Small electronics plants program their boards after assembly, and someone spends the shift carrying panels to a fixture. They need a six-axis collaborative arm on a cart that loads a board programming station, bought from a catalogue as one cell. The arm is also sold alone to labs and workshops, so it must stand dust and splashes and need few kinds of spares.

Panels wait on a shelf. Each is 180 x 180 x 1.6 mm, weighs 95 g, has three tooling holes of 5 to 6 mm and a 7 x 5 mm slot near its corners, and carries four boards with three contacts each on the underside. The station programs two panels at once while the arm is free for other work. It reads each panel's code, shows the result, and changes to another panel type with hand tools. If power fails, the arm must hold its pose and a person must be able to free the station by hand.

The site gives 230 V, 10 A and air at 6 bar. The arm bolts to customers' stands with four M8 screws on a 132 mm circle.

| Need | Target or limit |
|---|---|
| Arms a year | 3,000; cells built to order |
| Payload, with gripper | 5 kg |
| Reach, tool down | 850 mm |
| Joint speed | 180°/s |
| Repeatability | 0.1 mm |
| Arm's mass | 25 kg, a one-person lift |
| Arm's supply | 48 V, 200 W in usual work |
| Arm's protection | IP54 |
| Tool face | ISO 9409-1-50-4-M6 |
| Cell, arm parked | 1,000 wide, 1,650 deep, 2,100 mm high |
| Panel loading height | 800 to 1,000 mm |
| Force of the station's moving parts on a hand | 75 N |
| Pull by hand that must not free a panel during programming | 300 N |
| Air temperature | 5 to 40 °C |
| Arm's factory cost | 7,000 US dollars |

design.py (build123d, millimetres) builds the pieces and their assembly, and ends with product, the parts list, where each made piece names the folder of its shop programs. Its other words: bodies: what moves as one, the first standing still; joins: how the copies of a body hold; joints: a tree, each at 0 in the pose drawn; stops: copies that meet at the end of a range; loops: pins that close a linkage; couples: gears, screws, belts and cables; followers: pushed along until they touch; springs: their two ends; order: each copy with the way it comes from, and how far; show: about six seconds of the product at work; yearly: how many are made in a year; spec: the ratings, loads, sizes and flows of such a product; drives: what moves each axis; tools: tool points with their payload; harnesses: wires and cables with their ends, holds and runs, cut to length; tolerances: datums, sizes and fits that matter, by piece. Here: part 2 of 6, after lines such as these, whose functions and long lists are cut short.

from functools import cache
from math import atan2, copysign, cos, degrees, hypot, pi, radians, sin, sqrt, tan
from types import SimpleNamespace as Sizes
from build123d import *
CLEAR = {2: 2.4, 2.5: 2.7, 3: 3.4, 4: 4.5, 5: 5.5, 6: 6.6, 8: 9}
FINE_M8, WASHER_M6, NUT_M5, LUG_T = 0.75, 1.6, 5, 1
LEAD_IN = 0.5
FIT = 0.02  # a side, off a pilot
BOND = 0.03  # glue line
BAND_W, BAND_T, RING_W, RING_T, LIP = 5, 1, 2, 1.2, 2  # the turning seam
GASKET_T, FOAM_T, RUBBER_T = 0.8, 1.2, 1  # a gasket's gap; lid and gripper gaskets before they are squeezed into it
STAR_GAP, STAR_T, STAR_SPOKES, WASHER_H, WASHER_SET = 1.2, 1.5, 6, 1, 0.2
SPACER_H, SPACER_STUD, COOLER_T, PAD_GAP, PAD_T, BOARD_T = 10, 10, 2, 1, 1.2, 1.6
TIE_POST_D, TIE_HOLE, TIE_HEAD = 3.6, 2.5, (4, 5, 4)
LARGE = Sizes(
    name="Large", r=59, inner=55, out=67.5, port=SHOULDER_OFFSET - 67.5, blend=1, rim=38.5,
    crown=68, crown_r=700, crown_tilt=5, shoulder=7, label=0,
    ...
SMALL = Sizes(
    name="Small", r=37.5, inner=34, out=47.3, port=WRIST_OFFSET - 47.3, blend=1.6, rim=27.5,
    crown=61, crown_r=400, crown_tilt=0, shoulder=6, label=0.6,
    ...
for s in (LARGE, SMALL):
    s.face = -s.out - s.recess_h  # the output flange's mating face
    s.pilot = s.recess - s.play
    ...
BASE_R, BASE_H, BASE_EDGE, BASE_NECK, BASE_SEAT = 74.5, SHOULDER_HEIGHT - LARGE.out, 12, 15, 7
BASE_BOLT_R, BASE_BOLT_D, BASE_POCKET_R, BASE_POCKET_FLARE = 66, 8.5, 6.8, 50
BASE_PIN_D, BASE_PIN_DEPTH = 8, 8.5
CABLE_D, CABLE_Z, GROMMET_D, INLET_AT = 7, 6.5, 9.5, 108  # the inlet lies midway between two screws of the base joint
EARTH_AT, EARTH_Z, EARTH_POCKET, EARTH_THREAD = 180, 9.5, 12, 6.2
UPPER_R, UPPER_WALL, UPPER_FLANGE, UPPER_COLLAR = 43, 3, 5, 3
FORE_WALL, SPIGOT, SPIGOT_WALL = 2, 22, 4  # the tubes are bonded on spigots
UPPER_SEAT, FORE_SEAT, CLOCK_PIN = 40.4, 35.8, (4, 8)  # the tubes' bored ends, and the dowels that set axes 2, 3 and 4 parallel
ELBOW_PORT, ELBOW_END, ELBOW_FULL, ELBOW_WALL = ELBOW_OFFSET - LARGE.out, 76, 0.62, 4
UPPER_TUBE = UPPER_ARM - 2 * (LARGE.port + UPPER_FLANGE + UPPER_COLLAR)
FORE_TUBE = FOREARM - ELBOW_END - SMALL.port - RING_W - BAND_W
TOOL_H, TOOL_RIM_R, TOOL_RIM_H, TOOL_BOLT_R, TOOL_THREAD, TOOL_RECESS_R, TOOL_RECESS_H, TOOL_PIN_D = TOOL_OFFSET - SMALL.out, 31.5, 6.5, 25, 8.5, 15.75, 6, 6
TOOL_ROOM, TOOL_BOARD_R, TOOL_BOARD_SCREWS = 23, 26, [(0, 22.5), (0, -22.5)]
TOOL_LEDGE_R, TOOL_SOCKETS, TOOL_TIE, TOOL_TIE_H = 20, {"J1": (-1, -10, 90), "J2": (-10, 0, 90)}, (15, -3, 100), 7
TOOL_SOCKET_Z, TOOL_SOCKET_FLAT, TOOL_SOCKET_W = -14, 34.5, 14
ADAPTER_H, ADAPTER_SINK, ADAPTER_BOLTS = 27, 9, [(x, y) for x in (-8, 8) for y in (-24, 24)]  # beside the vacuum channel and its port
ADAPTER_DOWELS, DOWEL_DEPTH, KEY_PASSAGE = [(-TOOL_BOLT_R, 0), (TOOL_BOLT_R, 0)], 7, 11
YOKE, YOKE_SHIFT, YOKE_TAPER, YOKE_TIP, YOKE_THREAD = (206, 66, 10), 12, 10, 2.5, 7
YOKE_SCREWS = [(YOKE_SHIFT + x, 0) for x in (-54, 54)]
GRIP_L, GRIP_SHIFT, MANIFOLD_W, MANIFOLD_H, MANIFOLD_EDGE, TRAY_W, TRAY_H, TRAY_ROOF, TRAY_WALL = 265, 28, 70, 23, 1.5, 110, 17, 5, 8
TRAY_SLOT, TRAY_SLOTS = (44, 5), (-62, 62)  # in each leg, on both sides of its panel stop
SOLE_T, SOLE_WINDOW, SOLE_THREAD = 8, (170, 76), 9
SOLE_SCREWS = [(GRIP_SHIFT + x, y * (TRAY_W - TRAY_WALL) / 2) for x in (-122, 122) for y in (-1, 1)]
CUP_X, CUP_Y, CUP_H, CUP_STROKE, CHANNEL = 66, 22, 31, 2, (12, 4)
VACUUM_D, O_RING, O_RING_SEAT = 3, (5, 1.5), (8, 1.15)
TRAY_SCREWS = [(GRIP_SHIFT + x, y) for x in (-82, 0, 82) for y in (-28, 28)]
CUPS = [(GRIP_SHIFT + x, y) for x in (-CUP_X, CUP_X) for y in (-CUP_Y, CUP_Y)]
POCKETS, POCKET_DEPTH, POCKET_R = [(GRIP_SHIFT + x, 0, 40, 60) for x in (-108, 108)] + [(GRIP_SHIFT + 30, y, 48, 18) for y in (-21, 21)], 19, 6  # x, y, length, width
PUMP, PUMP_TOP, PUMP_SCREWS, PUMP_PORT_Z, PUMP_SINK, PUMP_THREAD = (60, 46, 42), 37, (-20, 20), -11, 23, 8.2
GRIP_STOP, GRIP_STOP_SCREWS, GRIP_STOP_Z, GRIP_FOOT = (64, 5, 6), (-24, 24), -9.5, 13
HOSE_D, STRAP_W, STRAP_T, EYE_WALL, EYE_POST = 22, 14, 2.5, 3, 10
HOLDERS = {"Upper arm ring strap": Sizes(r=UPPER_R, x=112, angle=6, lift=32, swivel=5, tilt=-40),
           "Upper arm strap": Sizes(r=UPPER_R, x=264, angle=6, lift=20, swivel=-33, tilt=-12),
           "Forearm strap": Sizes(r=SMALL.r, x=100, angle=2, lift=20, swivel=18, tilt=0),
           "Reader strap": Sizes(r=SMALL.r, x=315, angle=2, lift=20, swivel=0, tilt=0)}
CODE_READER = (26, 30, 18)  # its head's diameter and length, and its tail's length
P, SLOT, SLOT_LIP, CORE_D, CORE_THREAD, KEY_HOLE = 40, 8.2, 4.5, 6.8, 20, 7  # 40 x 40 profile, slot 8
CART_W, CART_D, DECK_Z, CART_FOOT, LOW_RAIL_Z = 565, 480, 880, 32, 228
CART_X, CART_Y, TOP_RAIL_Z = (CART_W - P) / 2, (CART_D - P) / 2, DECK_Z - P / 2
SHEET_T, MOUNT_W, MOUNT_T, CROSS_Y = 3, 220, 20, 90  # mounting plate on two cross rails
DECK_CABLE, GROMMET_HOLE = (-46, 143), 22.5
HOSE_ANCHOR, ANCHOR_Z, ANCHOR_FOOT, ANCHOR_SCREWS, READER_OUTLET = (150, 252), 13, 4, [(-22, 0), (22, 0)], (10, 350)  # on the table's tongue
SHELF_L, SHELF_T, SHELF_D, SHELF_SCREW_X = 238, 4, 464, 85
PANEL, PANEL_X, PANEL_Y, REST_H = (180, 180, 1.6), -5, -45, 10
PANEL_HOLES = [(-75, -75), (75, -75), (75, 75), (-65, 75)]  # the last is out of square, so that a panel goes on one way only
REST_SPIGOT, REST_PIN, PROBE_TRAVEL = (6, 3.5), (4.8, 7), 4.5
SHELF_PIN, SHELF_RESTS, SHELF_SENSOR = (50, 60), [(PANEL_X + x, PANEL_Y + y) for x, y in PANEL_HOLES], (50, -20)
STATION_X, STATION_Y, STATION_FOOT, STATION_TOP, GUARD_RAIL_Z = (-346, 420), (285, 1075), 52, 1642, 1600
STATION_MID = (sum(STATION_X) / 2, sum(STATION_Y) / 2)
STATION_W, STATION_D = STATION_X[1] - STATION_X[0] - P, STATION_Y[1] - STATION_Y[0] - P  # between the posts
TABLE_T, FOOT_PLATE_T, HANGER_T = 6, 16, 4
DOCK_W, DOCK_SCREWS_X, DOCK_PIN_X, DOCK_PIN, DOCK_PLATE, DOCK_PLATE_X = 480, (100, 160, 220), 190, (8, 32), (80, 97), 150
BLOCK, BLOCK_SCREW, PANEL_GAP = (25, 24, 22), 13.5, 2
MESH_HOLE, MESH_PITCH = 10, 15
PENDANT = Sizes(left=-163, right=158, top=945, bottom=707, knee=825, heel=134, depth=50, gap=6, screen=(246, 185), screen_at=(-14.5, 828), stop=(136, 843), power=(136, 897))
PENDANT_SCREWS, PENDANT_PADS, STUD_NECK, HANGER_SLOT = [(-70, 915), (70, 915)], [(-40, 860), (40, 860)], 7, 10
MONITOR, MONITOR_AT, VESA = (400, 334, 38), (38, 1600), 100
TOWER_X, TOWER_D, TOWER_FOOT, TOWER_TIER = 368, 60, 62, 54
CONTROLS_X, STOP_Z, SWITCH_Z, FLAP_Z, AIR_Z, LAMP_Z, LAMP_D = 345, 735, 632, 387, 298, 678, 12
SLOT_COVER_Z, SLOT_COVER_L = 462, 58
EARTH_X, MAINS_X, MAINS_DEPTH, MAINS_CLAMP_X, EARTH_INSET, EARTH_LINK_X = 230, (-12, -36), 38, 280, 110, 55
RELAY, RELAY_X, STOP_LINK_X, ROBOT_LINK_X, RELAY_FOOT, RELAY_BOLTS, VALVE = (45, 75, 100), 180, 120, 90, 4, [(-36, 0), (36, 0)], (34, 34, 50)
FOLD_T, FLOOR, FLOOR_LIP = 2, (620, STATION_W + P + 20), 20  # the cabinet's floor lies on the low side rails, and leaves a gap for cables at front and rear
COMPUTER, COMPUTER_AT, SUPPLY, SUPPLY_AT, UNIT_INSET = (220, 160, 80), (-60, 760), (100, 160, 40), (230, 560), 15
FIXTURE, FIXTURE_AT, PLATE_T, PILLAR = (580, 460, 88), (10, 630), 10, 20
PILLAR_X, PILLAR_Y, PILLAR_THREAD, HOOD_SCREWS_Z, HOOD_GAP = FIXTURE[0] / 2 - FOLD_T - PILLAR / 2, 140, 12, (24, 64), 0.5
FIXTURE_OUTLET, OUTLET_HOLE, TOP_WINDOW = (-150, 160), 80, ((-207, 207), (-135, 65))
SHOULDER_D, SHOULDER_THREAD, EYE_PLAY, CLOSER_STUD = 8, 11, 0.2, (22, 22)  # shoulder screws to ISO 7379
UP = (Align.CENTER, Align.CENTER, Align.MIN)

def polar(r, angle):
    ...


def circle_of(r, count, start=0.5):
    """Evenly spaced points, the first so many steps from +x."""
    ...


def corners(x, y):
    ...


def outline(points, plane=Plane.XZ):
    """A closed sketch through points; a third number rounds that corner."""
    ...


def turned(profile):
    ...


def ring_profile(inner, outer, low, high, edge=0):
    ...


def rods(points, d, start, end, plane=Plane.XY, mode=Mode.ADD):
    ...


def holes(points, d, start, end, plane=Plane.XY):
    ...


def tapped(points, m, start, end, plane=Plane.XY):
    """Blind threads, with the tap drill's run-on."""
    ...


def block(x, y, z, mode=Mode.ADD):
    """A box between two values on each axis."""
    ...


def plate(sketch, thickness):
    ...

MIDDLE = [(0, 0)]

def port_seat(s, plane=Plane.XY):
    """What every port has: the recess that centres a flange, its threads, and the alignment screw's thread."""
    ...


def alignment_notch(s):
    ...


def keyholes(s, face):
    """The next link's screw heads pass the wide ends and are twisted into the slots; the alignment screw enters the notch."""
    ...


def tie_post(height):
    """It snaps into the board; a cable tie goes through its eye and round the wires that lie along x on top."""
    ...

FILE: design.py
def rotor(s):
    with BuildPart() as piece:
        revolve(outline(ring_profile(s.rotor_bore, s.gap_r - 0.6, -2, s.stack + 2, 0.3)), Axis.Z)
        with Locations((0, 0, -2)), PolarLocations(s.gap_r, s.poles):
            Box(5, 0.5, s.stack + 4, align=UP, mode=Mode.SUBTRACT)
    return piece.part


def wave_washer(inner, outer, t):
    rise = (WASHER_H + WASHER_SET - t) / 2
    with BuildPart() as piece:
        edges = [Edge.make_spline([(*polar(r, a), rise + rise * cos(radians(3 * a))) for a in range(0, 360, 15)], periodic=True) for r in (inner, outer)]
        add(Solid.extrude(Face.make_surface_from_curves(*edges), (0, 0, t)))
    return piece.part


def brake_washer(s):
    inner, outer, t, top = s.rear[0] / 2 + 0.15, s.rear[0] / 2 + 3.5, s.disc[0], s.disc[2] + WASHER_SET
    return turned([(inner, top - t), (outer, 0), (outer, t), (inner, top)])


def bearing_washer(s):
    return wave_washer(s.rear[1] / 2 - 2.3, s.rear[1] / 2 - 0.45, s.wave[0])


def circlip(s):
    t, groove, lug, back = s.clip
    with BuildSketch() as flat:
        with Locations((0, 0.2 * back)):
            Circle(groove / 2 + 0.8 * back)
        Rectangle(11.6, groove / 2 + lug, align=(Align.CENTER, Align.MAX))
        Circle(groove / 2 + lug, mode=Mode.INTERSECT)
        Circle(groove / 2, mode=Mode.SUBTRACT)
        Rectangle(3.6, groove, align=(Align.CENTER, Align.MAX), mode=Mode.SUBTRACT)
        with Locations(*[(x, -sqrt((groove / 2 + lug / 2) ** 2 - x * x)) for x in (-3.8, 3.8)]):
            Circle(0.9, mode=Mode.SUBTRACT)
    return plate(flat.sketch, t)


# ---------------------------------------------------------------- base, tubes, elbow and tool flange
def base_profile():
    s, c = LARGE, LEAD_IN
    return [(s.mouth, 0), (BASE_R - c, 0), (BASE_R, c), (BASE_R, BASE_EDGE), (BASE_R - 1.5, BASE_EDGE + 1.5), (s.r, BASE_NECK), (s.r, BASE_H),
            (s.recess + c, BASE_H), (s.recess, BASE_H - c), (s.recess, BASE_H - s.recess_h), (s.mouth, BASE_H - s.recess_h)]


def base_pocket():
    """The flared seat of one mounting screw, on +x."""
    apex = BASE_BOLT_R - BASE_POCKET_R / sin(radians(BASE_POCKET_FLARE))
    x, y = polar(44, BASE_POCKET_FLARE)
    return [(apex, 0, BASE_POCKET_R), (apex + x, -y), (apex + x, y)]


def make_base_bracket():
    with BuildPart() as piece:
        revolve(outline(base_profile()), Axis.Z)
        port_seat(LARGE, Plane.XY.offset(BASE_H))
        for a in range(45, 360, 90):
            extrude(outline(base_pocket(), Plane(Pos(0, 0, BASE_SEAT) * Rot(0, 0, a))), BASE_H, dir=(0, 0, 1), mode=Mode.SUBTRACT)
        holes(circle_of(BASE_BOLT_R, 4), BASE_BOLT_D, 0, BASE_SEAT)
        holes(circle_of(BASE_BOLT_R, 2, 0), BASE_PIN_D, 0, BASE_PIN_DEPTH)
        holes([(0, CABLE_Z)], GROMMET_D, 0, BASE_R, Plane.YZ.rotated((0, 0, INLET_AT)))
        with BuildSketch(Plane.XY.offset(EARTH_Z)):  # seat of the earth wire's lug
            SlotCenterPoint(polar(LARGE.mouth, EARTH_AT), polar(LARGE.bolt_r, EARTH_AT), EARTH_POCKET)
        extrude(amount=BASE_H, mode=Mode.SUBTRACT)
        tapped([polar(LARGE.bolt_r, EARTH_AT)], 4, EARTH_Z, EARTH_Z - EARTH_THREAD)
    return piece.part


def make_base_grommet():
    r = GROMMET_D / 2 + 0.25
    return turned([(CABLE_D / 2, -26), (r - 0.5, -26), (r, -25), (r, 0), (r + 1.2, 0), (r + 1.2, 2), (r - 0.4, 10), (CABLE_D / 2, 10)])


def upper_flange_profile():
    s, c, spigot, top = LARGE, LEAD_IN, UPPER_SEAT - BOND, UPPER_FLANGE + UPPER_COLLAR
    bore = UPPER_R - UPPER_WALL - 2.5
    return [(bore, -s.recess_h), (s.pilot - c, -s.recess_h), (s.pilot, c - s.recess_h), (s.pilot, 0.1), (s.r, 0.1), (s.r, UPPER_FLANGE - 1.5), (s.r - 1.5, UPPER_FLANGE),
            (UPPER_R + UPPER_COLLAR, UPPER_FLANGE), (UPPER_R, top), (spigot, top), (spigot, top + SPIGOT - c), (spigot - c, top + SPIGOT), (bore, top + SPIGOT)]


def make_upper_arm_flange():
    with BuildPart() as piece:
        revolve(outline(upper_flange_profile()), Axis.Z)
        holes(circle_of(LARGE.bolt_r, LARGE.bolts), CLEAR[4], -LARGE.recess_h, UPPER_FLANGE)
        extrude(alignment_notch(LARGE), -LARGE.recess_h, mode=Mode.SUBTRACT)
        holes([(0, UPPER_FLANGE + UPPER_COLLAR + SPIGOT / 2)], CLOCK_PIN[0], 0, -UPPER_R, Plane.YZ)
    return piece.part


def tube_profile(r, wall, seat, length):
    """Stock tube, faced and bored at both ends."""
    c, deep = LEAD_IN, SPIGOT + 1
    end = [(r - wall, deep + 1), (seat, deep), (seat, c), (seat + c, 0), (r, 0)]
    return end + [(u, length - z) for u, z in end[::-1]]


def make_upper_arm_tube():
    with BuildPart() as piece:
        revolve(outline(tube_profile(UPPER_R, UPPER_WALL, UPPER_SEAT, UPPER_TUBE)), Axis.Z)
        holes([(0, SPIGOT / 2), (0, UPPER_TUBE - SPIGOT / 2)], CLOCK_PIN[0], 0, -UPPER_R, Plane.YZ)
    return piece.part


def make_forearm_tube():
    with BuildPart() as piece:
        revolve(outline(tube_profile(SMALL.r, FORE_WALL, FORE_SEAT, FORE_TUBE)), Axis.Z)
        holes([(0, SPIGOT / 2)], CLOCK_PIN[0], 0, -SMALL.r, Plane.YZ)
        holes([(0, FORE_TUBE - SPIGOT / 2)], 3.1, 0, SMALL.r, Plane.YZ)  # a set screw clocks the wrist's flange
    return piece.part


def elbow_body(wall=0):
    """A full, tapering bend that leaves the port (across z) and meets the forearm (across x) without a crease."""
    wide, narrow, patches = LARGE.r - wall, SMALL.r - wall, []
    for side in (1, -1):
        half_circle = [(1, 0), (1, 2 * side), (-1, 2 * side), (-1, 0)]
        port = [Vector(wide * u, wide * v, ELBOW_PORT) for u, v in half_circle]
        end = [Vector(ELBOW_END, narrow * v, narrow * u) for u, v in half_circle]
        leaving = [p + Vector(0, 0, ELBOW_FULL * (e.Z - p.Z)) for p, e in zip(port, end)]
        meeting = [e + Vector(ELBOW_FULL * (p.X - e.X), 0, 0) for p, e in zip(port, end)]
        patches.append(Face.make_bezier_surface([port, leaving, meeting, end], [[1, 1 / 3, 1 / 3, 1]] * 4))
    rims = [edge for patch in patches for edge in patch.edges() if abs((edge @ 0.5).Y) > 1]
    caps = [Face(Wire(pair)) for pair in ShapeList(rims).group_by(SortBy.LENGTH, tol_digits=2)]
    return Solid(Shell(patches + caps))


def elbow_room(reach=1):
    """The cored inside, open through the port and through the spigot"""
    s = LARGE
    ring = ELBOW_PORT - s.recess_h - s.port_thread - 3
    with BuildPart() as room:
        add(elbow_body(ELBOW_WALL))
        split(bisect_by=Plane.XY.offset(ring), keep=Keep.BOTTOM)
        split(bisect_by=Plane.YZ.offset(ELBOW_END - 5), keep=Keep.BOTTOM)
        rods(MIDDLE, 2 * s.mouth, ring, ELBOW_PORT + reach)
        rods(MIDDLE, 2 * (SMALL.r - FORE_WALL - SPIGOT_WALL), ELBOW_END - 5, ELBOW_END + SPIGOT + reach, Plane.YZ)
    return room.part


def make_elbow_counterpart():
    spigot, end = FORE_SEAT - BOND, ELBOW_END + SPIGOT
    with BuildPart() as piece:
        add(elbow_body())
        revolve(outline([(ELBOW_END, 0), (ELBOW_END, spigot), (end - LEAD_IN, spigot), (end, spigot - LEAD_IN), (end, 0)]), Axis.X)
        add(elbow_room(), mode=Mode.SUBTRACT)
        port_seat(LARGE, Plane((0, 0, ELBOW_PORT), (-1, 0, 0), (0, 0, 1)))
        holes([(ELBOW_END + SPIGOT / 2, 0)], CLOCK_PIN[0], 0, SMALL.r)
    return piece.part


def forearm_flange_profile():
    s, c, spigot, top = SMALL, LEAD_IN, FORE_SEAT - BOND, RING_W + BAND_W
    rim, neck = s.pilot, s.bolt_r - s.keyhole / 2 - 0.3
    return [(22, -s.recess_h), (rim - c, -s.recess_h), (rim, c - s.recess_h), (rim, 0), (neck, 0), (neck, top - LIP), (s.r - BAND_T, top - LIP), (s.r - BAND_T, top), (spigot, top),
            (spigot, top + SPIGOT - c), (spigot - c, top + SPIGOT), (32, top + SPIGOT), (32, top + 2), (22, top + 2)]


def make_forearm_flange():
    with BuildPart() as piece:
        revolve(outline(forearm_flange_profile()), Axis.Z)
        keyholes(SMALL, -SMALL.recess_h)
        holes([(0, RING_W + BAND_W + SPIGOT / 2)], 3, 0, SMALL.r, Plane.YZ)
    return piece.part


def tool_flange_profile():
    s, c, step = SMALL, LEAD_IN, TOOL_RIM_H - TOOL_H
    return [(0, TOOL_RECESS_H - TOOL_H), (TOOL_RECESS_R, TOOL_RECESS_H - TOOL_H), (TOOL_RECESS_R, c - TOOL_H), (TOOL_RECESS_R + c, -TOOL_H), (TOOL_RIM_R - c, -TOOL_H), (TOOL_RIM_R, c - TOOL_H),
            (TOOL_RIM_R, step), (s.r - 1.5, step), (s.r, step + 1.5), (s.r, 0), (s.recess + c, 0), (s.recess, -c), (s.recess, -s.recess_h), (s.mouth, -s.recess_h), (s.mouth, -TOOL_ROOM),
            (TOOL_LEDGE_R, -TOOL_ROOM), (TOOL_LEDGE_R, -TOOL_ROOM - 2), (0, -TOOL_ROOM - 2)]


def make_tool_flange():
    with BuildPart() as piece:
        revolve(outline(tool_flange_profile()), Axis.Z)
        port_seat(SMALL)
        tapped(circle_of(TOOL_BOLT_R, 4), 6, -TOOL_H, TOOL_THREAD - TOOL_H)
        holes([(-TOOL_BOLT_R, 0)], TOOL_PIN_D, -TOOL_H, 6.5 - TOOL_H)
        tapped(TOOL_BOARD_SCREWS, 2.5, -TOOL_ROOM, -TOOL_ROOM - 5.5)
        holes([(0, TOOL_SOCKET_Z)], TOOL_SOCKET_W, -TOOL_SOCKET_FLAT, -SMALL.r, Plane.YZ)
        holes([(0, TOOL_SOCKET_Z)], 8, 0, -SMALL.r, Plane.YZ)
    return piece.part


def make_tool_board():
    with BuildPart() as piece:
        rods(MIDDLE, 2 * TOOL_BOARD_R, 0, BOARD_T)
        holes(TOOL_BOARD_SCREWS, CLEAR[2.5], 0, BOARD_T)
        holes([TOOL_TIE[:2]], TIE_HOLE, 0, BOARD_T)
    return piece.part


def make_tool_tie_post():
    return tie_post(TOOL_TIE_H)


def make_tool_socket():
    with BuildPart() as piece:
        revolve(outline([(0, -8), (4, -8), (4, 0), (5.5, 0), (5.5, 2), (4, 2), (4, 8), (0, 8)]), Axis.Z)
        holes(circle_of(1.9, 7) + MIDDLE, 0.7, 4, 8)
    return piece.part


def make_tool_plug():
    """Angled M8 plug; its cable leaves along -x."""
    with BuildPart() as piece:
        rods(MIDDLE, 10.5, 3, 20)
        fillet(piece.edges().group_by(Axis.Z)[-1], 2)
        rods([(0, 14)], 7.5, 0, -18, Plane.YZ)
        holes(MIDDLE, 8, 3, 8)
    return piece.part


# ---------------------------------------------------------------- gripper and hose holders
def gripper_adapter_profile():
    c, pilot = LEAD_IN, TOOL_RECESS_R - FIT
    return [(12.5, -ADAPTER_H), (TOOL_RIM_R - c, -ADAPTER_H), (TOOL_RIM_R, c - ADAPTER_H), (TOOL_RIM_R, -c), (TOOL_RIM_R - c, 0), (pilot, 0), (pilot, 4 - c), (pilot - c, 4), (12.5, 4)]


def make_gripper_adapter():
    with BuildPart() as piece:
        revolve(outline(gripper_adapter_profile()), Axis.Z)
        holes(circle_of(TOOL_BOLT_R, 4), CLEAR[6], -ADAPTER_H, 0)
        holes(circle_of(TOOL_BOLT_R, 4), 10.5, -ADAPTER_H, ADAPTER_SINK - ADAPTER_H)
        holes([(-TOOL_BOLT_R, 0)], TOOL_PIN_D, 0, -8)
        tapped(ADAPTER_BOLTS, 5, -ADAPTER_H, 12 - ADAPTER_H)
        holes(ADAPTER_DOWELS, TOOL_PIN_D, -ADAPTER_H, DOWEL_DEPTH - ADAPTER_H)
    return piece.part


def channel():
    """The vacuum's way from the port to the four cups"""
    with BuildSketch(mode=Mode.PRIVATE) as flat:
        with Locations((GRIP_SHIFT, 0)):
            Rectangle(2 * CUP_X, CHANNEL[0])
            with GridLocations(2 * CUP_X, 0, 2, 1):
                SlotCenterToCenter(2 * CUP_Y, CHANNEL[0], 90)
    return flat.sketch


def key_passages(start, end):
    """The flange screws pass through here, outside the vacuum, so that the gripper comes off whole"""
    holes(circle_of(TOOL_BOLT_R, 4), KEY_PASSAGE, start, end)


def make_gripper_yoke():
    """It spreads the adapter's load along the manifold."""
    length, width, t = YOKE
    top = length / 2 - (t - YOKE_TIP) / tan(radians(YOKE_TAPER))
    half = [(length / 2, 0), (length / 2, YOKE_TIP), (top, t)]
    with BuildPart() as piece:
        extrude(outline([(YOKE_SHIFT + x, z) for x, z in half] + [(YOKE_SHIFT - x, z) for x, z in half[::-1]]), width / 2, both=True)
        key_passages(0, t)
        holes(ADAPTER_BOLTS, CLEAR[5], 0, t)
        holes(ADAPTER_DOWELS, TOOL_PIN_D, 0, t)
        holes(YOKE_SCREWS, CLEAR[4], 0, t)
    return piece.part


def make_gripper_manifold():
    front = Plane.XZ.offset(MANIFOLD_W / 2)
    with BuildPart() as piece:
        with BuildSketch(), Locations((GRIP_SHIFT, 0)):
            RectangleRounded(GRIP_L, MANIFOLD_W, 4)
        extrude(amount=-MANIFOLD_H)
        chamfer(piece.edges().group_by(Axis.Z)[-1], MANIFOLD_EDGE)
        extrude(Pos(0, 0, -MANIFOLD_H) * channel(), CHANNEL[1], mode=Mode.SUBTRACT)
        with BuildSketch(Plane.XY.offset(-MANIFOLD_H)):
            for x, y, length, width in POCKETS:
                with Locations((x, y)):
                    RectangleRounded(length, width, POCKET_R)
        extrude(amount=POCKET_DEPTH, mode=Mode.SUBTRACT)
        key_passages(0, -MANIFOLD_H)
        holes(ADAPTER_DOWELS, TOOL_PIN_D, 0, -DOWEL_DEPTH)
        holes(ADAPTER_BOLTS, CLEAR[5], 0, -MANIFOLD_H)
        holes(ADAPTER_BOLTS, 9, -10, -MANIFOLD_H)
        tapped(TRAY_SCREWS, 4, -MANIFOLD_H, 9 - MANIFOLD_H)
        tapped(YOKE_SCREWS, 4, 0, -YOKE_THREAD)
        tapped([(x, PUMP_PORT_Z) for x in PUMP_SCREWS], 4, 0, -PUMP_THREAD, front)
        holes([(0, PUMP_PORT_Z)], VACUUM_D, 0, -MANIFOLD_W / 2, front)  # vacuum port
        holes([(0, PUMP_PORT_Z)], O_RING_SEAT[0], 0, -O_RING_SEAT[1], front)
        holes(MIDDLE, 6, -MANIFOLD_H, PUMP_PORT_Z + 3)
    return piece.part


def make_gripper_gasket():
    with BuildPart() as piece:
        with BuildSketch():
            with Locations((GRIP_SHIFT, 0)):
                RectangleRounded(GRIP_L, MANIFOLD_W, 4)
            add(channel(), mode=Mode.SUBTRACT)
        extrude(amount=RUBBER_T)
        holes(TRAY_SCREWS, CLEAR[4], 0, RUBBER_T)
        key_passages(0, RUBBER_T)
    return piece.part


def tray_section(plane):
    """An extruded channel."""
    out, r = TRAY_W / 2, 1
    half = [(out, 0, 3), (out, -TRAY_H, r), (out - TRAY_WALL, -TRAY_H, r), (out - TRAY_WALL, -TRAY_ROOF, 2)]
    return outline(half + [(-y, z, r) for y, z, r in half[::-1]], plane)


def stop_screws(side):
    """The two stops stand on opposite sides of the cups' middle."""
    return [GRIP_SHIFT * (1 + side) + x for x in GRIP_STOP_SCREWS]


def tray_slots(side):
    return [GRIP_SHIFT * (1 + side) + x for x in TRAY_SLOTS]


def make_gripper_tray():
    with BuildPart() as piece:
        extrude(tray_section(Plane.YZ.offset(GRIP_SHIFT)), GRIP_L / 2, both=True)
        holes(TRAY_SCREWS, CLEAR[4], 0, -TRAY_ROOF)
        holes(CUPS, 5, 0, -TRAY_ROOF)
        key_passages(0, -TRAY_ROOF)
        for side in (-1, 1):
            holes([(x, GRIP_STOP_Z) for x in stop_screws(side)], 3, 0, -side * TRAY_W, Plane.XZ)
            with BuildSketch(Plane.XZ), Locations(*[(x, GRIP_STOP_Z) for x in tray_slots(side)]):
                SlotOverall(*TRAY_SLOT)
            extrude(amount=-side * TRAY_W, mode=Mode.SUBTRACT)
        tapped(SOLE_SCREWS, 4, -TRAY_H, SOLE_THREAD - TRAY_H)
    return piece.part


def make_gripper_sole():
    """A frame of antistatic plastic round the cups, so that no metal can touch a board."""
    with BuildPart() as piece:
        with BuildSketch(), Locations((GRIP_SHIFT, 0)):
            RectangleRounded(GRIP_L, TRAY_W, 4)
            RectangleRounded(*SOLE_WINDOW, 10, mode=Mode.SUBTRACT)
        extrude(amount=SOLE_T)
        holes(SOLE_SCREWS, CLEAR[4], 0, SOLE_T)
    return piece.part


def make_suction_cup():
    lip = -CUP_H
    return turned([(1.2, 5), (2.5, 5), (2.5, 0), (4.5, 0), (4.5, lip + 10), (9, lip + 7), (5.5, lip + 4), (10, lip), (9, lip), (1.2, lip + 5)])


def make_vacuum_pump():
    """An electric diaphragm pump, fed from the tool socket. Its back lies on z = 0, its port and screws on y = 0."""
    w, d, h = PUMP
    with BuildPart() as piece:
        block((-w / 2, w / 2), (PUMP_TOP - h, PUMP_TOP), (0, d))
        fillet(piece.edges().filter_by(Axis.Z), 3)
        holes([(x, 0) for x in PUMP_SCREWS], CLEAR[4], 0, d)
        holes([(x, 0) for x in PUMP_SCREWS], 8, d - PUMP_SINK, d)
        holes(MIDDLE, VACUUM_D, 0, 10)
        holes([(12, 24)], 12, d - 3, d)  # silencer
    return piece.part


def make_port_ring():
    with BuildPart() as piece:
        Torus(sum(O_RING) / 2, O_RING[1] / 2)
    return piece.part


def make_code_reader():
    """Its tail is pushed into the strap's rubber eye. It looks along the forearm, over wrist 1, and reads each panel's code"""
    (d, length, tail), r, collar = CODE_READER, HOSE_D / 2 + 0.2, STRAP_W / 2
    return turned([(0, -tail), (r - 0.4, -tail), (r + 0.5, -collar), (r, -collar), (r, collar), (d / 2, collar), (d / 2, collar + length, 2), (9, collar + length), (9, collar + length - 2), (0, collar + length - 2)])

def make_panel_stop():
    """The cups draw the panel against its two feet, which land on bare board and keep the sole 9 mm clear of it."""
    (w, t, top), low = GRIP_STOP, CUP_STROKE - TRAY_ROOF - CUP_H - GRIP_STOP_Z
    half = [(w / 2, top, 2), (w / 2, low, 2), (w / 2 - GRIP_FOOT, low, 2), (w / 2 - GRIP_FOOT, 0, 2)]
    with BuildPart() as piece:
        extrude(outline(half + [(-x, y, r) for x, y, r in half[::-1]], Plane.XY), t, dir=(0, 0, 1))
        holes([(x, 0) for x in GRIP_STOP_SCREWS], 3.6, 0, t)
    return piece.part


def holder_eye(h):
    return Pos(h.r + h.lift, 0) * Rot(h.swivel, 0, 0) * Rot(0, h.tilt, 0)


def hose_strap(h):
    """A strap, a post, and an eye that grips the hose."""
    eye = Plane(holder_eye(h))
    with BuildPart() as piece:
        revolve(outline(ring_profile(h.r, h.r + STRAP_T, -STRAP_W / 2, STRAP_W / 2)), Axis.Z)
        rods(MIDDLE, EYE_POST, h.r + 1, h.r + h.lift - HOSE_D / 2 - 1, Plane.YZ)
        with Locations(eye.location * Pos(-HOSE_D / 2 - EYE_WALL, 0)):
            Sphere(EYE_POST / 2 + 1.5)
        rods(MIDDLE, HOSE_D + 2 * EYE_WALL, -STRAP_W / 2, STRAP_W / 2, eye)
        holes(MIDDLE, HOSE_D, -STRAP_W, STRAP_W, eye)
        holes(MIDDLE, 2 * h.r, -STRAP_W, STRAP_W)
    return piece.part


def make_upper_arm_ring_strap():
    return hose_strap(HOLDERS["Upper arm ring strap"])


def make_upper_arm_strap():
    return hose_strap(HOLDERS["Upper arm strap"])


def make_forearm_strap():
    return hose_strap(HOLDERS["Forearm strap"])


def make_reader_strap():
    return hose_strap(HOLDERS["Reader strap"])


# ---------------------------------------------------------------- fasteners
def hexagon(across, start, end, mode=Mode.ADD):
    with BuildSketch(Plane.XY.offset(start)) as flat:
        RegularPolygon(across / 2, 6, major_radius=False)
    extrude(flat.sketch, end - start, mode=mode)


def shank(m, length):
    return [(0, -length), (0.38 * m, -length), (m / 2, 0.12 * m - length), (m / 2, 0)]


def make_cap_screw(m, length):
    head, key = {2: (3.8, 1.5), 2.5: (4.5, 2), 3: (5.5, 2.5), 4: (7, 3), 5: (8.5, 4), 6: (10, 5), 8: (13, 6)}[m]
    with BuildPart() as piece:
        revolve(outline([*shank(m, length), (head / 2, 0), (head / 2, 0.9 * m), (0.45 * head, m), (0, m)]), Axis.Z)
        hexagon(key, 0.45 * m, m, Mode.SUBTRACT)
    return piece.part


def make_button_screw(m, length):
    head, key = {3: (5.7, 2), 4: (7.6, 2.5), 5: (9.5, 3), 6: (10.5, 4), 8: (14, 5)}[m]
    with BuildPart() as piece:
        with BuildSketch(Plane.XZ):
            with BuildLine():
                Polyline((0.64 * key, 0.55 * m), (0, 0.55 * m), *shank(m, length), (head / 2, 0), (head / 2, 0.08 * m))
                ThreePointArc((head / 2, 0.08 * m), (0.45 * head, 0.22 * m), (0.64 * key, 0.55 * m))
            make_face()
        revolve(axis=Axis.Z)
        hexagon(key, 0.22 * m, m, Mode.SUBTRACT)
    return piece.part


def make_hex_screw(m, length):
    """With its captive washer."""
    across, washer = {3: (5.5, 6.5), 4: (7, 9)}[m]
    with BuildPart() as piece:
        revolve(outline([*shank(m, length - m / 5), (washer / 2, 0), (washer / 2, m / 5), (0, m / 5)]), Axis.Z)
        hexagon(across, m / 5, 0.9 * m)
    return piece.part


def make_set_screw(m, length):
    with BuildPart() as piece:
        revolve(outline([*shank(m, length), (0, 0)]), Axis.Z)
        hexagon(m / 2, -2, 0, Mode.SUBTRACT)
    return piece.part


def make_shoulder_screw(length):
    """ISO 7379; its shoulder seats on z = 0."""
    r, thread = SHOULDER_D / 2, [(x, z - 2.6) for x, z in shank(6, SHOULDER_THREAD - 2.6)]
    with BuildPart() as piece:
        revolve(outline([*thread, (2.3, -2.6), (2.3, 0), (r, 0), (r, length), (6.5, length), (6.5, length + 5), (6, length + 5.5), (0, length + 5.5)]), Axis.Z)
        hexagon(4, length + 2.2, length + 5.5, Mode.SUBTRACT)
    return piece.part


def make_flange_nut():
    with BuildPart() as piece:
        rods(MIDDLE, 11.8, 0, 1)
        hexagon(8, 1, NUT_M5)
        holes(MIDDLE, 5, 0, NUT_M5)
    return piece.part


def make_washer_m6():
    return turned(ring_profile(3.2, 6, 0, WASHER_M6))


def make_standoff(m, length):
    with BuildPart() as piece:
        revolve(outline([*shank(m, SPACER_STUD), (0, 0)]), Axis.Z)
        hexagon({3: 5.5, 6: 10}[m], 0, length)
        holes(MIDDLE, m, length - 2.5 * m, length)
    return piece.part


# ---------------------------------------------------------------- frames
# Each member: its length, whether its ends are tapped, and the holes through which a key reaches the screws in its slots.
def both_ways(*heights):
    return [(z, way) for z in heights for way in "xy"]


MEMBERS = {
    "Cart post": (DECK_Z - P - CART_FOOT, True, both_ways(LOW_RAIL_Z - CART_FOOT)),
    "Cart top rail": (CART_D, False, both_ways(P / 2, CART_D - P / 2) + [(CART_D / 2 + y, "x") for y in (-CROSS_Y, CROSS_Y)]),
    "Cart rail": (CART_W - 2 * P, True, []),
    "Cart dock rail": (CART_W - 2 * P, True, []),
    "Cart side rail": (CART_D - 2 * P, True, []),
    "Shelf rail": (SHELF_L, False, []),
    "Station front post": (STATION_TOP - STATION_FOOT, True, both_ways(LOW_RAIL_Z - STATION_FOOT, TOP_RAIL_Z - STATION_FOOT) + [(GUARD_RAIL_Z - STATION_FOOT, "y")]),
    "Station rear post": (GUARD_RAIL_Z + P / 2 - STATION_FOOT, True, both_ways(*(z - STATION_FOOT for z in (LOW_RAIL_Z, TOP_RAIL_Z, GUARD_RAIL_Z)))),
    "Station rail": (STATION_W, True, []),
    "Station side rail": (STATION_D, True, []),
    "Station leg": (LOW_RAIL_Z - P / 2 - STATION_FOOT, True, []),
}


def tapped_ends(name):
    """The station's uprights are tapped at the foot only."""
    length, is_tapped, _ = MEMBERS[name]
    ends = [(0, 1), (length, -1)] if is_tapped else []
    return ends[:1] if name.startswith("Station") and not name.endswith("rail") else ends


@cache
def profile_section():
    lip = P / 2 - SLOT_LIP
    half = [(P / 2 + 1, SLOT / 2), (lip, SLOT / 2), (lip, 10), (12.5, 10), (7.7, 5.2)]
    with BuildSketch() as section:
        RectangleRounded(P, P, 3)
        with PolarLocations(0, 4):
            Polygon(*half, *[(x, -y) for x, y in half[::-1]], align=None, mode=Mode.SUBTRACT)
        with Locations(*corners(15, 15)):
            Circle(3, mode=Mode.SUBTRACT)
        Circle(CORE_D / 2, mode=Mode.SUBTRACT)
    return section.sketch


def member(name):
    length, _, keys = MEMBERS[name]
    with BuildPart() as piece:
        extrude(profile_section(), length)
        for z, way in tapped_ends(name):
            holes(MIDDLE, 8, z, z + way * CORE_THREAD)
        for z, way in keys:
            holes([(0, z)], KEY_HOLE, -P, P, Plane.YZ if way == "x" else Plane.XZ)
    return piece.part


def make_profile_cap():
    with BuildPart() as piece:
        with BuildSketch():
            RectangleRounded(P, P, 3)
        extrude(amount=3)
        chamfer(piece.edges().group_by(Axis.Z)[-1], 0.8)
        rods(MIDDLE, CORE_D - 0.6, 0, -8)
        rods(circle_of(CORE_D / 2 - 0.35, 4), 1, 0, -7)  # crush ribs
    return piece.part


def hammer(thickness):
    """The foot that drops into a slot along x and locks with a quarter turn."""
    with BuildSketch(Plane.XY.offset(-SLOT_LIP)) as foot:
        SlotOverall(16, 8, 90)
    extrude(foot.sketch, -thickness)


def make_slot_nut():
    with BuildPart() as piece:
        hammer(4)
        rods(MIDDLE, 7.8, -SLOT_LIP, -2)
        holes(MIDDLE, 6, 0, -10)
    return piece.part


def make_panel_block():
    w, h, t = BLOCK
    with BuildPart() as piece:
        Box(w, t, h, align=UP)
        fillet(piece.edges().filter_by(Axis.Y).group_by(Axis.Z)[-1], 4)
        rods(MIDDLE, 7.8, -SLOT_LIP, 0)
        hammer(3)
        holes([(0, BLOCK_SCREW)], 5, -t, t, Plane.XZ)
    return piece.part


CLAMP_Z = 7


def slot_clamp(bore, lift):
    with BuildPart() as piece:
        Box(bore + 8, 14, 2 * lift, align=UP)
        rods(MIDDLE, 7.8, -SLOT_LIP, 0)
        hammer(3)
        holes([(0, lift)], bore, -P, P, Plane.XZ)
    return piece.part


def make_cable_clamp():
    return slot_clamp(CABLE_D, CLAMP_Z)


def make_conduit_clamp():
    with BuildPart() as piece:
        Box(2 * ANCHOR_SCREWS[1][0] + STRAP_W, STRAP_W, ANCHOR_FOOT, align=UP)
        Box(2 * ANCHOR_Z, STRAP_W, ANCHOR_Z, align=UP)
        rods([(0, ANCHOR_Z)], 2 * ANCHOR_Z, -STRAP_W / 2, STRAP_W / 2, Plane.XZ)
        holes([(0, ANCHOR_Z)], HOSE_D, -STRAP_W, STRAP_W, Plane.XZ)
        holes(ANCHOR_SCREWS, CLEAR[5], 0, ANCHOR_FOOT)
    return piece.part


def make_earth_terminal():
    with BuildPart() as piece:
        hexagon(13, 0, 2 * CLAMP_Z)
        rods(MIDDLE, 7.8, -SLOT_LIP, 0)
        hammer(4)
    return piece.part


GUSSET_WALL, GUSSET_SCREW = 6, 0.62


def gusset(leg):
    with BuildPart() as piece:
        extrude(outline([(0, 0), (leg, 0), (leg, -GUSSET_WALL), (GUSSET_WALL, -leg), (0, -leg)]), P / 2 - 1, both=True)
        block((GUSSET_WALL, leg), (4 - P / 2, P / 2 - 4), (-GUSSET_WALL, -leg), Mode.SUBTRACT)
        holes([(GUSSET_SCREW * leg, 0)], CLEAR[6], 0, -GUSSET_WALL)
        holes([(0, -GUSSET_SCREW * leg)], CLEAR[6], 0, GUSSET_WALL, Plane.YZ)
    return piece.part


def make_shelf_gusset():
    return gusset(2 * P)


def make_leg_gusset():
    return gusset(P)


def foot(m, r, height, thread):
    with BuildPart() as piece:
        revolve(outline([(0, 0), (r, 0), (r, 0.25 * r, 2), (0.8 * m, 0.6 * r), (m / 2, 0.6 * r), (m / 2, height + thread), (0, height + thread)]), Axis.Z)
        hexagon(1.6 * m, height - 0.6 * m, height)
    return piece.part


def make_cart_foot():
    return foot(8, 18, CART_FOOT, 16)


def make_station_foot():
    return foot(12, 36, STATION_FOOT - FOOT_PLATE_T, FOOT_PLATE_T - 1)


FOOT_SCREWS, FOOT_SINK = [(-P / 2, 0), (P / 2, 0)], 9


def make_foot_plate():
    with BuildPart() as piece:
        Box(2 * P, P, FOOT_PLATE_T, align=UP)
        holes(FOOT_SCREWS, CLEAR[8], 0, FOOT_PLATE_T)
        holes(FOOT_SCREWS, 15, 0, FOOT_SINK)
        holes(MIDDLE, 12, 0, FOOT_PLATE_T)
    return piece.part


MOUNT_SCREWS, MOUNT_SINK, MOUNT_THREAD = corners(CROSS_Y, CROSS_Y), 8, 15


def make_mounting_plate():
    with BuildPart() as piece:
        Box(MOUNT_W, MOUNT_W, MOUNT_T, align=UP)
        holes(MOUNT_SCREWS, CLEAR[6], 0, MOUNT_T)
        holes(MOUNT_SCREWS, 11, MOUNT_T - MOUNT_SINK, MOUNT_T)
        tapped(circle_of(BASE_BOLT_R, 4), 8, MOUNT_T, MOUNT_T - MOUNT_THREAD)
        holes(circle_of(BASE_BOLT_R, 2, 0), BASE_PIN_D, MOUNT_T - MOUNT_THREAD, MOUNT_T)
    return piece.part


def make_dowel(d, length, slip=False):
    """m6 where it is pressed; h8 where a piece is lifted off it by hand, and then it is glued on its other side."""
    r, c = d / 2 + (-0.011 if slip else 0.005), d / 10
    return turned([(0, 0), (r - c, 0), (r, c), (r, length - c), (r - c, length), (0, length)])


# ---------------------------------------------------------------- sheets
def sheet(w, h, t, *drilled):
    """A rectangle with round corners; drilled: pairs of points and a diameter."""
    with BuildPart() as piece:
        with BuildSketch():
            RectangleRounded(w, h, 3)
        extrude(amount=t)
        for points, d in drilled:
            holes(points, d, 0, t)
    return piece.part


LOW_OPENING, HIGH_OPENING = TOP_RAIL_Z - LOW_RAIL_Z - P, GUARD_RAIL_Z - TOP_RAIL_Z - P
LOW_MID, HIGH_MID = (TOP_RAIL_Z + LOW_RAIL_Z) / 2, (GUARD_RAIL_Z + TOP_RAIL_Z) / 2
# Each panel: the frame's opening, its thickness, and its blocks up the sides, along the top and along the bottom.
PANELS = {
    "Cart panel": (CART_W - 2 * P, LOW_OPENING, 2, (-240, 0, 240), (-180, 0, 180), (-180, 0, 180)),
    "Cart side panel": (CART_D - 2 * P, LOW_OPENING, 2, (-200, 200), (), ()),
    "Station front panel": (STATION_W, LOW_OPENING, 2, (-240, 0, 240), (), ()),
    "Station rear panel": (STATION_W, LOW_OPENING, 2, (-240, 240), (), ()),
    "Station side panel": (STATION_D, LOW_OPENING, 2, (-240, 240), (), ()),
    "Side guard": (STATION_D, HIGH_OPENING, 5, (-140, 140, 305), (-300, 100), (-200, 200)),
    "Rear guard": (STATION_W, HIGH_OPENING, 1.5, (-140, 140, 305), (-305, 305), ()),
}
CONTROLS = [(CONTROLS_X - STATION_MID[0], z - LOW_MID) for z in (STOP_Z, SWITCH_Z, FLAP_Z, AIR_Z, LAMP_Z)]
EARTH_STUD = (EARTH_X - STATION_MID[0], SWITCH_Z - LOW_MID)


def block_spots(name):
    """Where each block stands on the frame, and the way it points into the opening."""
    w, h, _, sides, top, bottom = PANELS[name]
    ends = (1,) if name == "Side guard" else (-1, 1)
    return [((i * w / 2, v), (-i, 0)) for i in ends for v in sides] + [((u, h / 2), (0, -1)) for u in top] + [((u, -h / 2), (0, 1)) for u in bottom]


def panel_screws(name):
    return [(u + BLOCK_SCREW * du, v + BLOCK_SCREW * dv) for (u, v), (du, dv) in block_spots(name)]


def panel(name, *drilled):
    w, h, t = PANELS[name][:3]
    return sheet(w - 2 * PANEL_GAP, h - 2 * PANEL_GAP, t, (panel_screws(name), CLEAR[5]), *drilled)


def earth_spot(name):
    return PANELS[name][0] / 2 - EARTH_INSET, 0


def make_cart_panel():
    return panel("Cart panel")


def make_cart_side_panel():
    return panel("Cart side panel")


def make_station_front_panel():
    return panel("Station front panel", (CONTROLS[:-1], 22.5), (CONTROLS[-1:], LAMP_D + 0.5), ([EARTH_STUD], CLEAR[5]))


def make_station_rear_panel():
    return panel("Station rear panel", ([earth_spot("Station rear panel")], CLEAR[5]))


def make_station_side_panel():
    return panel("Station side panel", ([earth_spot("Station side panel")], CLEAR[5]))


def make_side_guard():
    return panel("Side guard")


MESH_COUNT = [int((size - 60) / MESH_PITCH) for size in PANELS["Rear guard"][:2]]


def make_rear_guard():
    blank = panel("Rear guard").faces().sort_by(Axis.Z)[0]
    mesh = [Wire.make_rect(MESH_HOLE, MESH_HOLE, Plane(spot)) for spot in GridLocations(MESH_PITCH, MESH_PITCH, *MESH_COUNT)]
    with BuildPart() as piece:
        extrude(Face(Wire.make_rect(*tuple(blank.bounding_box().size)[:2]), [*blank.inner_wires(), *mesh]), PANELS["Rear guard"][2], dir=(0, 0, 1), clean=False)
    return piece.part


def make_deck_sheet():
    return sheet(CART_W - 2 * P - 2, CART_D - 2 * P - 2, SHEET_T, (MOUNT_SCREWS, CLEAR[6]), ([DECK_CABLE], GROMMET_HOLE))


SHELF_SCREWS = corners(SHELF_SCREW_X, CART_Y)
SHELF_SPARES = [(x, -160) for x in (-55, 0, 55)]  # for the rests of larger panels


def make_shelf_plate():
    return sheet(SHELF_L, SHELF_D, SHELF_T, (SHELF_SCREWS, CLEAR[6]), (SHELF_RESTS, REST_SPIGOT[0]), (SHELF_SPARES, CLEAR[6]), ([SHELF_PIN], CLEAR[4]), ([SHELF_SENSOR], 22.5))


DOCK_SCREWS = [(x, CART_Y) for x in DOCK_SCREWS_X] + [(x, STATION_Y[0]) for x in DOCK_SCREWS_X[::2]]
TABLE_SCREWS = corners(STATION_W / 2 - 40, (STATION_D + P) / 2) + [(i * x - STATION_MID[0], y - STATION_MID[1]) for x, y in DOCK_SCREWS for i in (-1, 1)]
TABLE_PINS = [(i * DOCK_PIN_X - STATION_MID[0], CART_Y - STATION_MID[1]) for i in (-1, 1)]
DOCK_RAIL_PINS = [CART_X - P / 2 + i * DOCK_PIN_X for i in (-1, 1)]
DOCK_PLATE_SCREWS = corners(DOCK_PLATE[0] / 2 - 16, (STATION_Y[0] - CART_Y) / 2)
TABLE_EARTH = (STATION_W / 2 - EARTH_INSET, STATION_D / 2 - EARTH_INSET)
FIXTURE_FEET = corners(PILLAR_X, PILLAR_Y)
TABLE_OUTLET, *FIXTURE_SCREWS = [(x + FIXTURE_AT[0] - STATION_MID[0], y + FIXTURE_AT[1] - STATION_MID[1]) for x, y in (FIXTURE_OUTLET, *FIXTURE_FEET)]
TABLE_GROMMET, *TABLE_THREADS = [(x - STATION_MID[0], y - STATION_MID[1]) for x, y in (READER_OUTLET, *((HOSE_ANCHOR[0] + u, HOSE_ANCHOR[1]) for u, _ in ANCHOR_SCREWS))]


def make_station_table():
    x, front, back, tongue = STATION_W / 2 - 1, -STATION_D / 2 - P, STATION_D / 2 + 30, CART_Y - STATION_MID[1] - 16
    left, right = -STATION_MID[0] - DOCK_W / 2, -STATION_MID[0] + DOCK_W / 2
    with BuildPart() as piece:
        extrude(outline([(*p, 4) for p in ((-x, back), (-x, front), (left, front), (left, tongue), (right, tongue), (right, front), (x, front), (x, back))], Plane.XY), TABLE_T, dir=(0, 0, 1))
        holes(TABLE_SCREWS + FIXTURE_SCREWS, CLEAR[6], 0, TABLE_T)
        holes(TABLE_PINS, DOCK_PIN[0], 0, TABLE_T)
        holes([TABLE_OUTLET], OUTLET_HOLE, 0, TABLE_T)
        holes([TABLE_GROMMET], GROMMET_HOLE, 0, TABLE_T)
        holes(TABLE_THREADS, 5, 0, TABLE_T)
        holes([TABLE_EARTH], CLEAR[5], 0, TABLE_T)
    return piece.part


def folded(width, length, leg):
    """A channel of thin sheet, bent on one thickness; its back lies on z = 0, and it runs along y."""
    out, t = width / 2, FOLD_T
    half = [(out, 0, 2 * t), (out, leg), (out - t, leg), (out - t, t, t)]
    extrude(outline(half + [(-x, *rest) for x, *rest in half[::-1]]), length / 2, both=True)


def unit_feet(size):
    return corners(size[0] / 2 - UNIT_INSET, size[1] / 2 - UNIT_INSET)


# The floor's own x runs from the station's front to its rear.
FLOOR_SCREWS = [(x, y * (STATION_W + P) / 2) for x in (-250, 0, 250) for y in (-1, 1)]
FLOOR_UNITS = [(y + v - STATION_MID[1], STATION_MID[0] - x - u) for size, (x, y) in ((COMPUTER, COMPUTER_AT), (SUPPLY, SUPPLY_AT)) for u, v in unit_feet(size)]


def make_station_floor():
    with BuildPart() as piece:
        folded(*FLOOR, FLOOR_LIP)
        holes(FLOOR_SCREWS, CLEAR[6], 0, FOLD_T)
        holes(FLOOR_UNITS, CLEAR[4], 0, FOLD_T)
    return piece.part


def make_dock_plate():
    return sheet(*DOCK_PLATE, TABLE_T, (DOCK_PLATE_SCREWS, CLEAR[6]))


PENDANT_RISE = PENDANT_SCREWS[0][1] - TOP_RAIL_Z
HANGER_BOLTS = [(x, -PENDANT_RISE / 2) for x in (-70, 70)]
VESA_BOLTS = [(x, GUARD_RAIL_Z - MONITOR_AT[1]) for x in (-85, 85)]


def make_pendant_hanger():
    """The pendant's studs drop into two slots that are open at the top"""
    seat, top, r = PENDANT_RISE / 2 + 0.3, PENDANT_RISE / 2 + HANGER_SLOT + 5, STUD_NECK / 2 + 0.3
    with BuildPart() as piece:
        add(sheet(180, 2 * top, HANGER_T, (HANGER_BOLTS, CLEAR[6])))
        with BuildSketch(), Locations(*[(x, 0) for x, _ in PENDANT_SCREWS]):
            Polygon((-r, seat), (r, seat), (r, top - 5), (r + 4, top), (-r - 4, top), (-r, top - 5), align=None)
            with Locations((0, seat)):
                Circle(r)
        extrude(amount=HANGER_T, mode=Mode.SUBTRACT)
    return piece.part


def make_pendant_stud():
    neck = HANGER_T + 0.3
    with BuildPart() as piece:
        revolve(outline([*shank(5, 8), (STUD_NECK / 2, 0), (STUD_NECK / 2, neck), (6.5, neck), (6.5, neck + 3, 1), (0, neck + 3)]), Axis.Z)
        hexagon(3, neck, neck + 3, Mode.SUBTRACT)
    return piece.part


def make_monitor_bracket():
    return sheet(200, VESA + 24, SHEET_T, (VESA_BOLTS, CLEAR[6]), (corners(VESA / 2, VESA / 2), CLEAR[4]))  # VESA 100


def shelf_rest_profile():
    """A spigot locates it in a reamed hole."""
    r, low, pin, top = REST_SPIGOT[0] / 2 - 0.01, -REST_SPIGOT[1], REST_PIN[0] / 2, REST_H + REST_PIN[1]
    return [(0, low), (r - 0.3, low), (r, low + 0.3), (r, 0), (7.5, 0), (8, 0.5), (8, REST_H - 0.5), (7.5, REST_H), (pin, REST_H), (pin, top), (1, top + 3), (0, top + 3)]


def shelf_pin_profile():
    return [(0, 0), (7.5, 0), (8, 0.5), (8, 16), (3, 21), (3, 101), (1.5, 104), (0, 104)]


REST_THREAD, STACK_THREAD = 10, 7.2


def tapped_pin(profile, depth):
    with BuildPart() as piece:
        revolve(outline(profile), Axis.Z)
        tapped(MIDDLE, 4, profile[0][1], profile[0][1] + depth)
    return piece.part


def make_panel_rest():
    return tapped_pin(shelf_rest_profile(), REST_THREAD)


def make_stack_pin():
    return tapped_pin(shelf_pin_profile(), STACK_THREAD)


def make_circuit_panel():
    """A round hole and a slot locate it; the other two holes clear their pins."""
    with BuildPart() as piece:
        add(sheet(*PANEL, (PANEL_HOLES[:1], 5), (PANEL_HOLES[2:], 6)))
        with BuildSketch(), Locations(PANEL_HOLES[1]):
            SlotOverall(7, 5)
        extrude(amount=PANEL[2], mode=Mode.SUBTRACT)
    return piece.part


# ---------------------------------------------------------------- bought units of the cell
def grommet(t, hole=GROMMET_HOLE):
    r = hole / 2
    bore, lip, flange = r - 3.25, r + 1.25, r + 2.75
    return turned([(bore, -1.5), (lip, -1.5), (lip, 0), (r, 0), (r, t), (flange, t), (flange, t + 2), (bore, t + 2, 1.5)])


def make_deck_grommet():
    return grommet(SHEET_T)


def make_table_grommet():
    return grommet(TABLE_T)


def make_outlet_grommet():
    return grommet(TABLE_T, OUTLET_HOLE)


def cabinet_unit(size):
    """A case with four threads in its underside"""
    with BuildPart() as piece:
        Box(*size, align=UP)
        fillet(piece.edges().filter_by(Axis.Z), 3)
        holes(unit_feet(size), 4, 0, 10)
    return piece.part


def make_station_computer():
    return cabinet_unit(COMPUTER)


def make_power_supply():
    return cabinet_unit(SUPPLY)


def lock_nut(m, across):
    with BuildPart() as piece:
        hexagon(across, 0, 5)
        holes(MIDDLE, m, 0, 5)
    return piece.part


def make_panel_nut():
    return lock_nut(22, 28)


def make_lamp_nut():
    return lock_nut(LAMP_D, 15)


NECK = 12  # M22 neck of the panel fittings


def make_shelf_sensor():
    return turned([(0, 2), (13, 2), (13, 0), (11, 0), (11, -90), (4, -94), (0, -94)])


def make_pendant_case():
    """Drawn as seen from the front: its face on z = 0."""
    p = PENDANT
    with BuildPart() as piece:
        extrude(outline([(p.left, p.bottom, 12), (p.heel, p.bottom, 12), (p.right, p.knee, 40), (p.right, p.top, 14), (p.left, p.top, 12)], Plane.XY), p.depth, dir=(0, 0, -1))
        fillet(piece.edges().group_by(Axis.Z)[-1] + piece.edges().group_by(Axis.Z)[0], 4)
        with Locations((*p.screen_at, 0)):
            Box(*p.screen, 8, mode=Mode.SUBTRACT)
        chamfer(piece.faces().sort_by(Axis.Z)[-1].inner_wires()[0].edges(), 1.4)
        rods(PENDANT_SCREWS + PENDANT_PADS, 16, -p.depth, -p.depth - p.gap)
        holes(PENDANT_SCREWS, 5, -p.depth - p.gap, 12 - p.depth - p.gap)
    return piece.part


def make_pendant_screen():
    with BuildPart() as piece:
        Box(*PENDANT.screen, 2.5, align=UP)
    return piece.part


STOP_R, STOP_FLUTES = 18.5, 20
STOP_PLUNGER = [(4, 12), (4, 20), (0, 20)]  # the mushroom head screws on it


def make_stop_collar():
    return turned([(0, 0), (19, 0), (19, 3), (13, 12), *STOP_PLUNGER])


def make_stop_button():
    """Its rim is fluted, for twisting it free."""
    with BuildPart() as piece:
        revolve(outline([(0, 23), (4, 23), (4, 12), (12, 12), (STOP_R, 18), (STOP_R, 29, 4), (0, 31)]), Axis.Z)
        holes(circle_of(STOP_R + 0.7, STOP_FLUTES), 3, 12, 31)
    return piece.part


def make_power_button():
    """A flat button in a raised bezel."""
    return turned([(0, 0), (10.5, 0), (10.5, 3, 1), (8.5, 3), (8.5, 1.5), (8, 1.5), (8, 2.5), (0, 2.5)])


def make_pendant_gland():
    return turned([(0, 0), (10, 0), (10, 12), (7.5, 26), (0, 26)])


MONITOR_BOSS, BEZEL = 10, 14
VIDEO_BAY = ((0, VESA / 2), (68, 96), (-6, MONITOR_BOSS))  # its socket faces +x


def make_monitor_case():
    """Its VESA face lies on z = 0."""
    w, h, d = MONITOR
    with BuildPart() as piece:
        block((-w / 2, w / 2), (-h / 2, h / 2), (MONITOR_BOSS, MONITOR_BOSS + d))
        fillet(piece.edges(), 3)
        Box(VESA + 24, VESA + 24, MONITOR_BOSS, align=UP)
        block(*VIDEO_BAY)
        with Locations((0, 0, MONITOR_BOSS + d)):
            Box(w - 2 * BEZEL, h - 2 * BEZEL, 10, mode=Mode.SUBTRACT)
        holes(corners(VESA / 2, VESA / 2), 4, 0, 10)
    return piece.part


def make_monitor_screen():
    with BuildPart() as piece:
        Box(MONITOR[0] - 2 * BEZEL - 3, MONITOR[1] - 2 * BEZEL - 3, 2, align=UP)
    return piece.part


TOWER_BOLTS, TOWER_PIVOT = [(-52, 0), (-32, 0)], [(0, 20)]


def make_tower_foot():
    with BuildPart() as piece:
        revolve(outline([(0, 0), (19, 0), (19, 12), (12.5, 18), (12.5, 30), (TOWER_D / 2, 40), (TOWER_D / 2, TOWER_FOOT), (0, TOWER_FOOT)]), Axis.Z)
        rods(TOWER_PIVOT, 30, -12, 20, Plane.XZ)
        block((-62, 0), (-15, 15), (0, 6))
        holes(TOWER_BOLTS, CLEAR[6], 0, 6)
    return piece.part


def make_tower_knob():
    with BuildPart() as piece:
        rods(TOWER_PIVOT, 24, 20, 28, Plane.XZ)
        fillet(piece.edges().group_by(Axis.Y)[0], 2)
        holes(TOWER_PIVOT, 8, 25, 28, Plane.XZ)
    return piece.part


def make_tower_lamp():
    r = TOWER_D / 2
    return turned([(0, 0), (r, 0), (r, 5), (r - 1, 6), (r - 1, TOWER_TIER), (0, TOWER_TIER)])


def make_tower_cap():
    return turned([(0, 0), (TOWER_D / 2, 0), (TOWER_D / 2, 9, 4), (0, 9)])


def necked(w, h, t, r):
    with BuildPart() as piece:
        with BuildSketch():
            RectangleRounded(w, h, r)
        extrude(amount=t)
        fillet(piece.edges().group_by(Axis.Z)[-1], 2)
        rods(MIDDLE, 22, 0, -NECK)
    return piece.part


def make_switch_plate():
    return necked(64, 70, 8, 5)


def make_switch_knob():
    with BuildPart() as piece:
        revolve(outline([(0, 8), (28, 8), (26, 20), (0, 20)]), Axis.Z)
        with BuildSketch(Plane.XY.offset(20)):
            SlotOverall(50, 12, 90)
        extrude(amount=12)
        holes([polar(20, a) for a in (-35, 0, 35)], 7, 8, 20)  # for padlocks
    return piece.part


def on_neck(*size):
    with BuildPart() as piece:
        Box(*size, align=UP)
        holes(MIDDLE, 22, 0, NECK)
    return piece.part


def make_switch_block():
    return on_neck(46, 56, 50)


def make_station_stop_plate():
    return turned([(0, -NECK), (11, -NECK), (11, 0), (30, 0), (30, 1.5), (15, 1.5), (14, 12), *STOP_PLUNGER])


def make_station_stop_block():
    return on_neck(30, 40, 45)


def make_dump_valve():
    """It screws on the air coupling's neck"""
    with BuildPart() as piece:
        add(on_neck(*VALVE))
        block((-11, 11), (-VALVE[1] / 2, -VALVE[1] / 2 - 30), (14, 42))  # coil
        holes(MIDDLE, 4, 0, VALVE[2])
    return piece.part


def make_safety_relay():
    """It hangs under the front rail, its terminals toward -y"""
    w, d, h = RELAY
    with BuildPart() as piece:
        block((-w / 2, w / 2), (8 - d, 8), (0, h))
        block((RELAY_BOLTS[0][0] - 8, RELAY_BOLTS[1][0] + 8), (-8, 8), (0, RELAY_FOOT))
        holes(RELAY_BOLTS, CLEAR[6], 0, RELAY_FOOT)
    return piece.part


def make_slot_cover():
    """Its two legs snap behind the slot's lips."""
    leg, low = SLOT / 2 - 0.05, -SLOT_LIP - 2
    half = [(5, 1), (5, 0), (leg, 0), (leg, -SLOT_LIP), (leg + 0.4, -SLOT_LIP), (leg - 0.3, low), (leg - 0.8, low), (leg - 0.8, 0)]
    with BuildPart() as piece:
        extrude(outline(half + [(-x, z) for x, z in half[::-1]]), SLOT_COVER_L / 2, both=True)
    return piece.part


def make_switch_label():
    return sheet(56, 14, 1)


def make_mains_lamp():
    return turned([(0, -30), (LAMP_D / 2, -30), (LAMP_D / 2, 0), (7.5, 0), (7.5, 5, 3), (0, 5)])


FLAP, FLAP_T, FLAP_LOCK = (60, 122), 16, (0, -44)


def make_service_flap():
    with BuildPart() as piece:
        add(necked(*FLAP, FLAP_T, 5))
        with BuildSketch(Plane.XY.offset(FLAP_T)):
            RectangleRounded(FLAP[0] - 6, FLAP[1] - 6, 3)
            RectangleRounded(FLAP[0] - 8, FLAP[1] - 8, 2, mode=Mode.SUBTRACT)
        extrude(amount=-2, mode=Mode.SUBTRACT)
        for i in (-1, 1):  # the hinge's knuckles
            rods([(FLAP[1] / 2 - 5, FLAP_T)], 7, 4 * i, 22 * i, Plane.YZ)
        holes([FLAP_LOCK], 12, 2, FLAP_T)
    return piece.part


def make_flap_lock():
    return turned([(0, -10), (6, -10), (6, 0), (14, 0), (13, 10, 2), (0, 10)])


def make_air_coupling():
    with BuildPart() as piece:
        revolve(outline([(4, -NECK), (11, -NECK), (11, 0), (14, 0), (14, 22, 2), (4, 22)]), Axis.Z)
        with BuildSketch():
            SlotOverall(48, 10, 90)
            Circle(4, mode=Mode.SUBTRACT)
        extrude(amount=12)
    return piece.part


# ---------------------------------------------------------------- the fixture's case and lid
# A side plate lies flat: its x is the fixture's y, its y the fixture's z.
def side_bar(a, b, width):
    SlotCenterPoint(((a[0] + b[0]) / 2, (a[1] + b[1]) / 2), b, width)
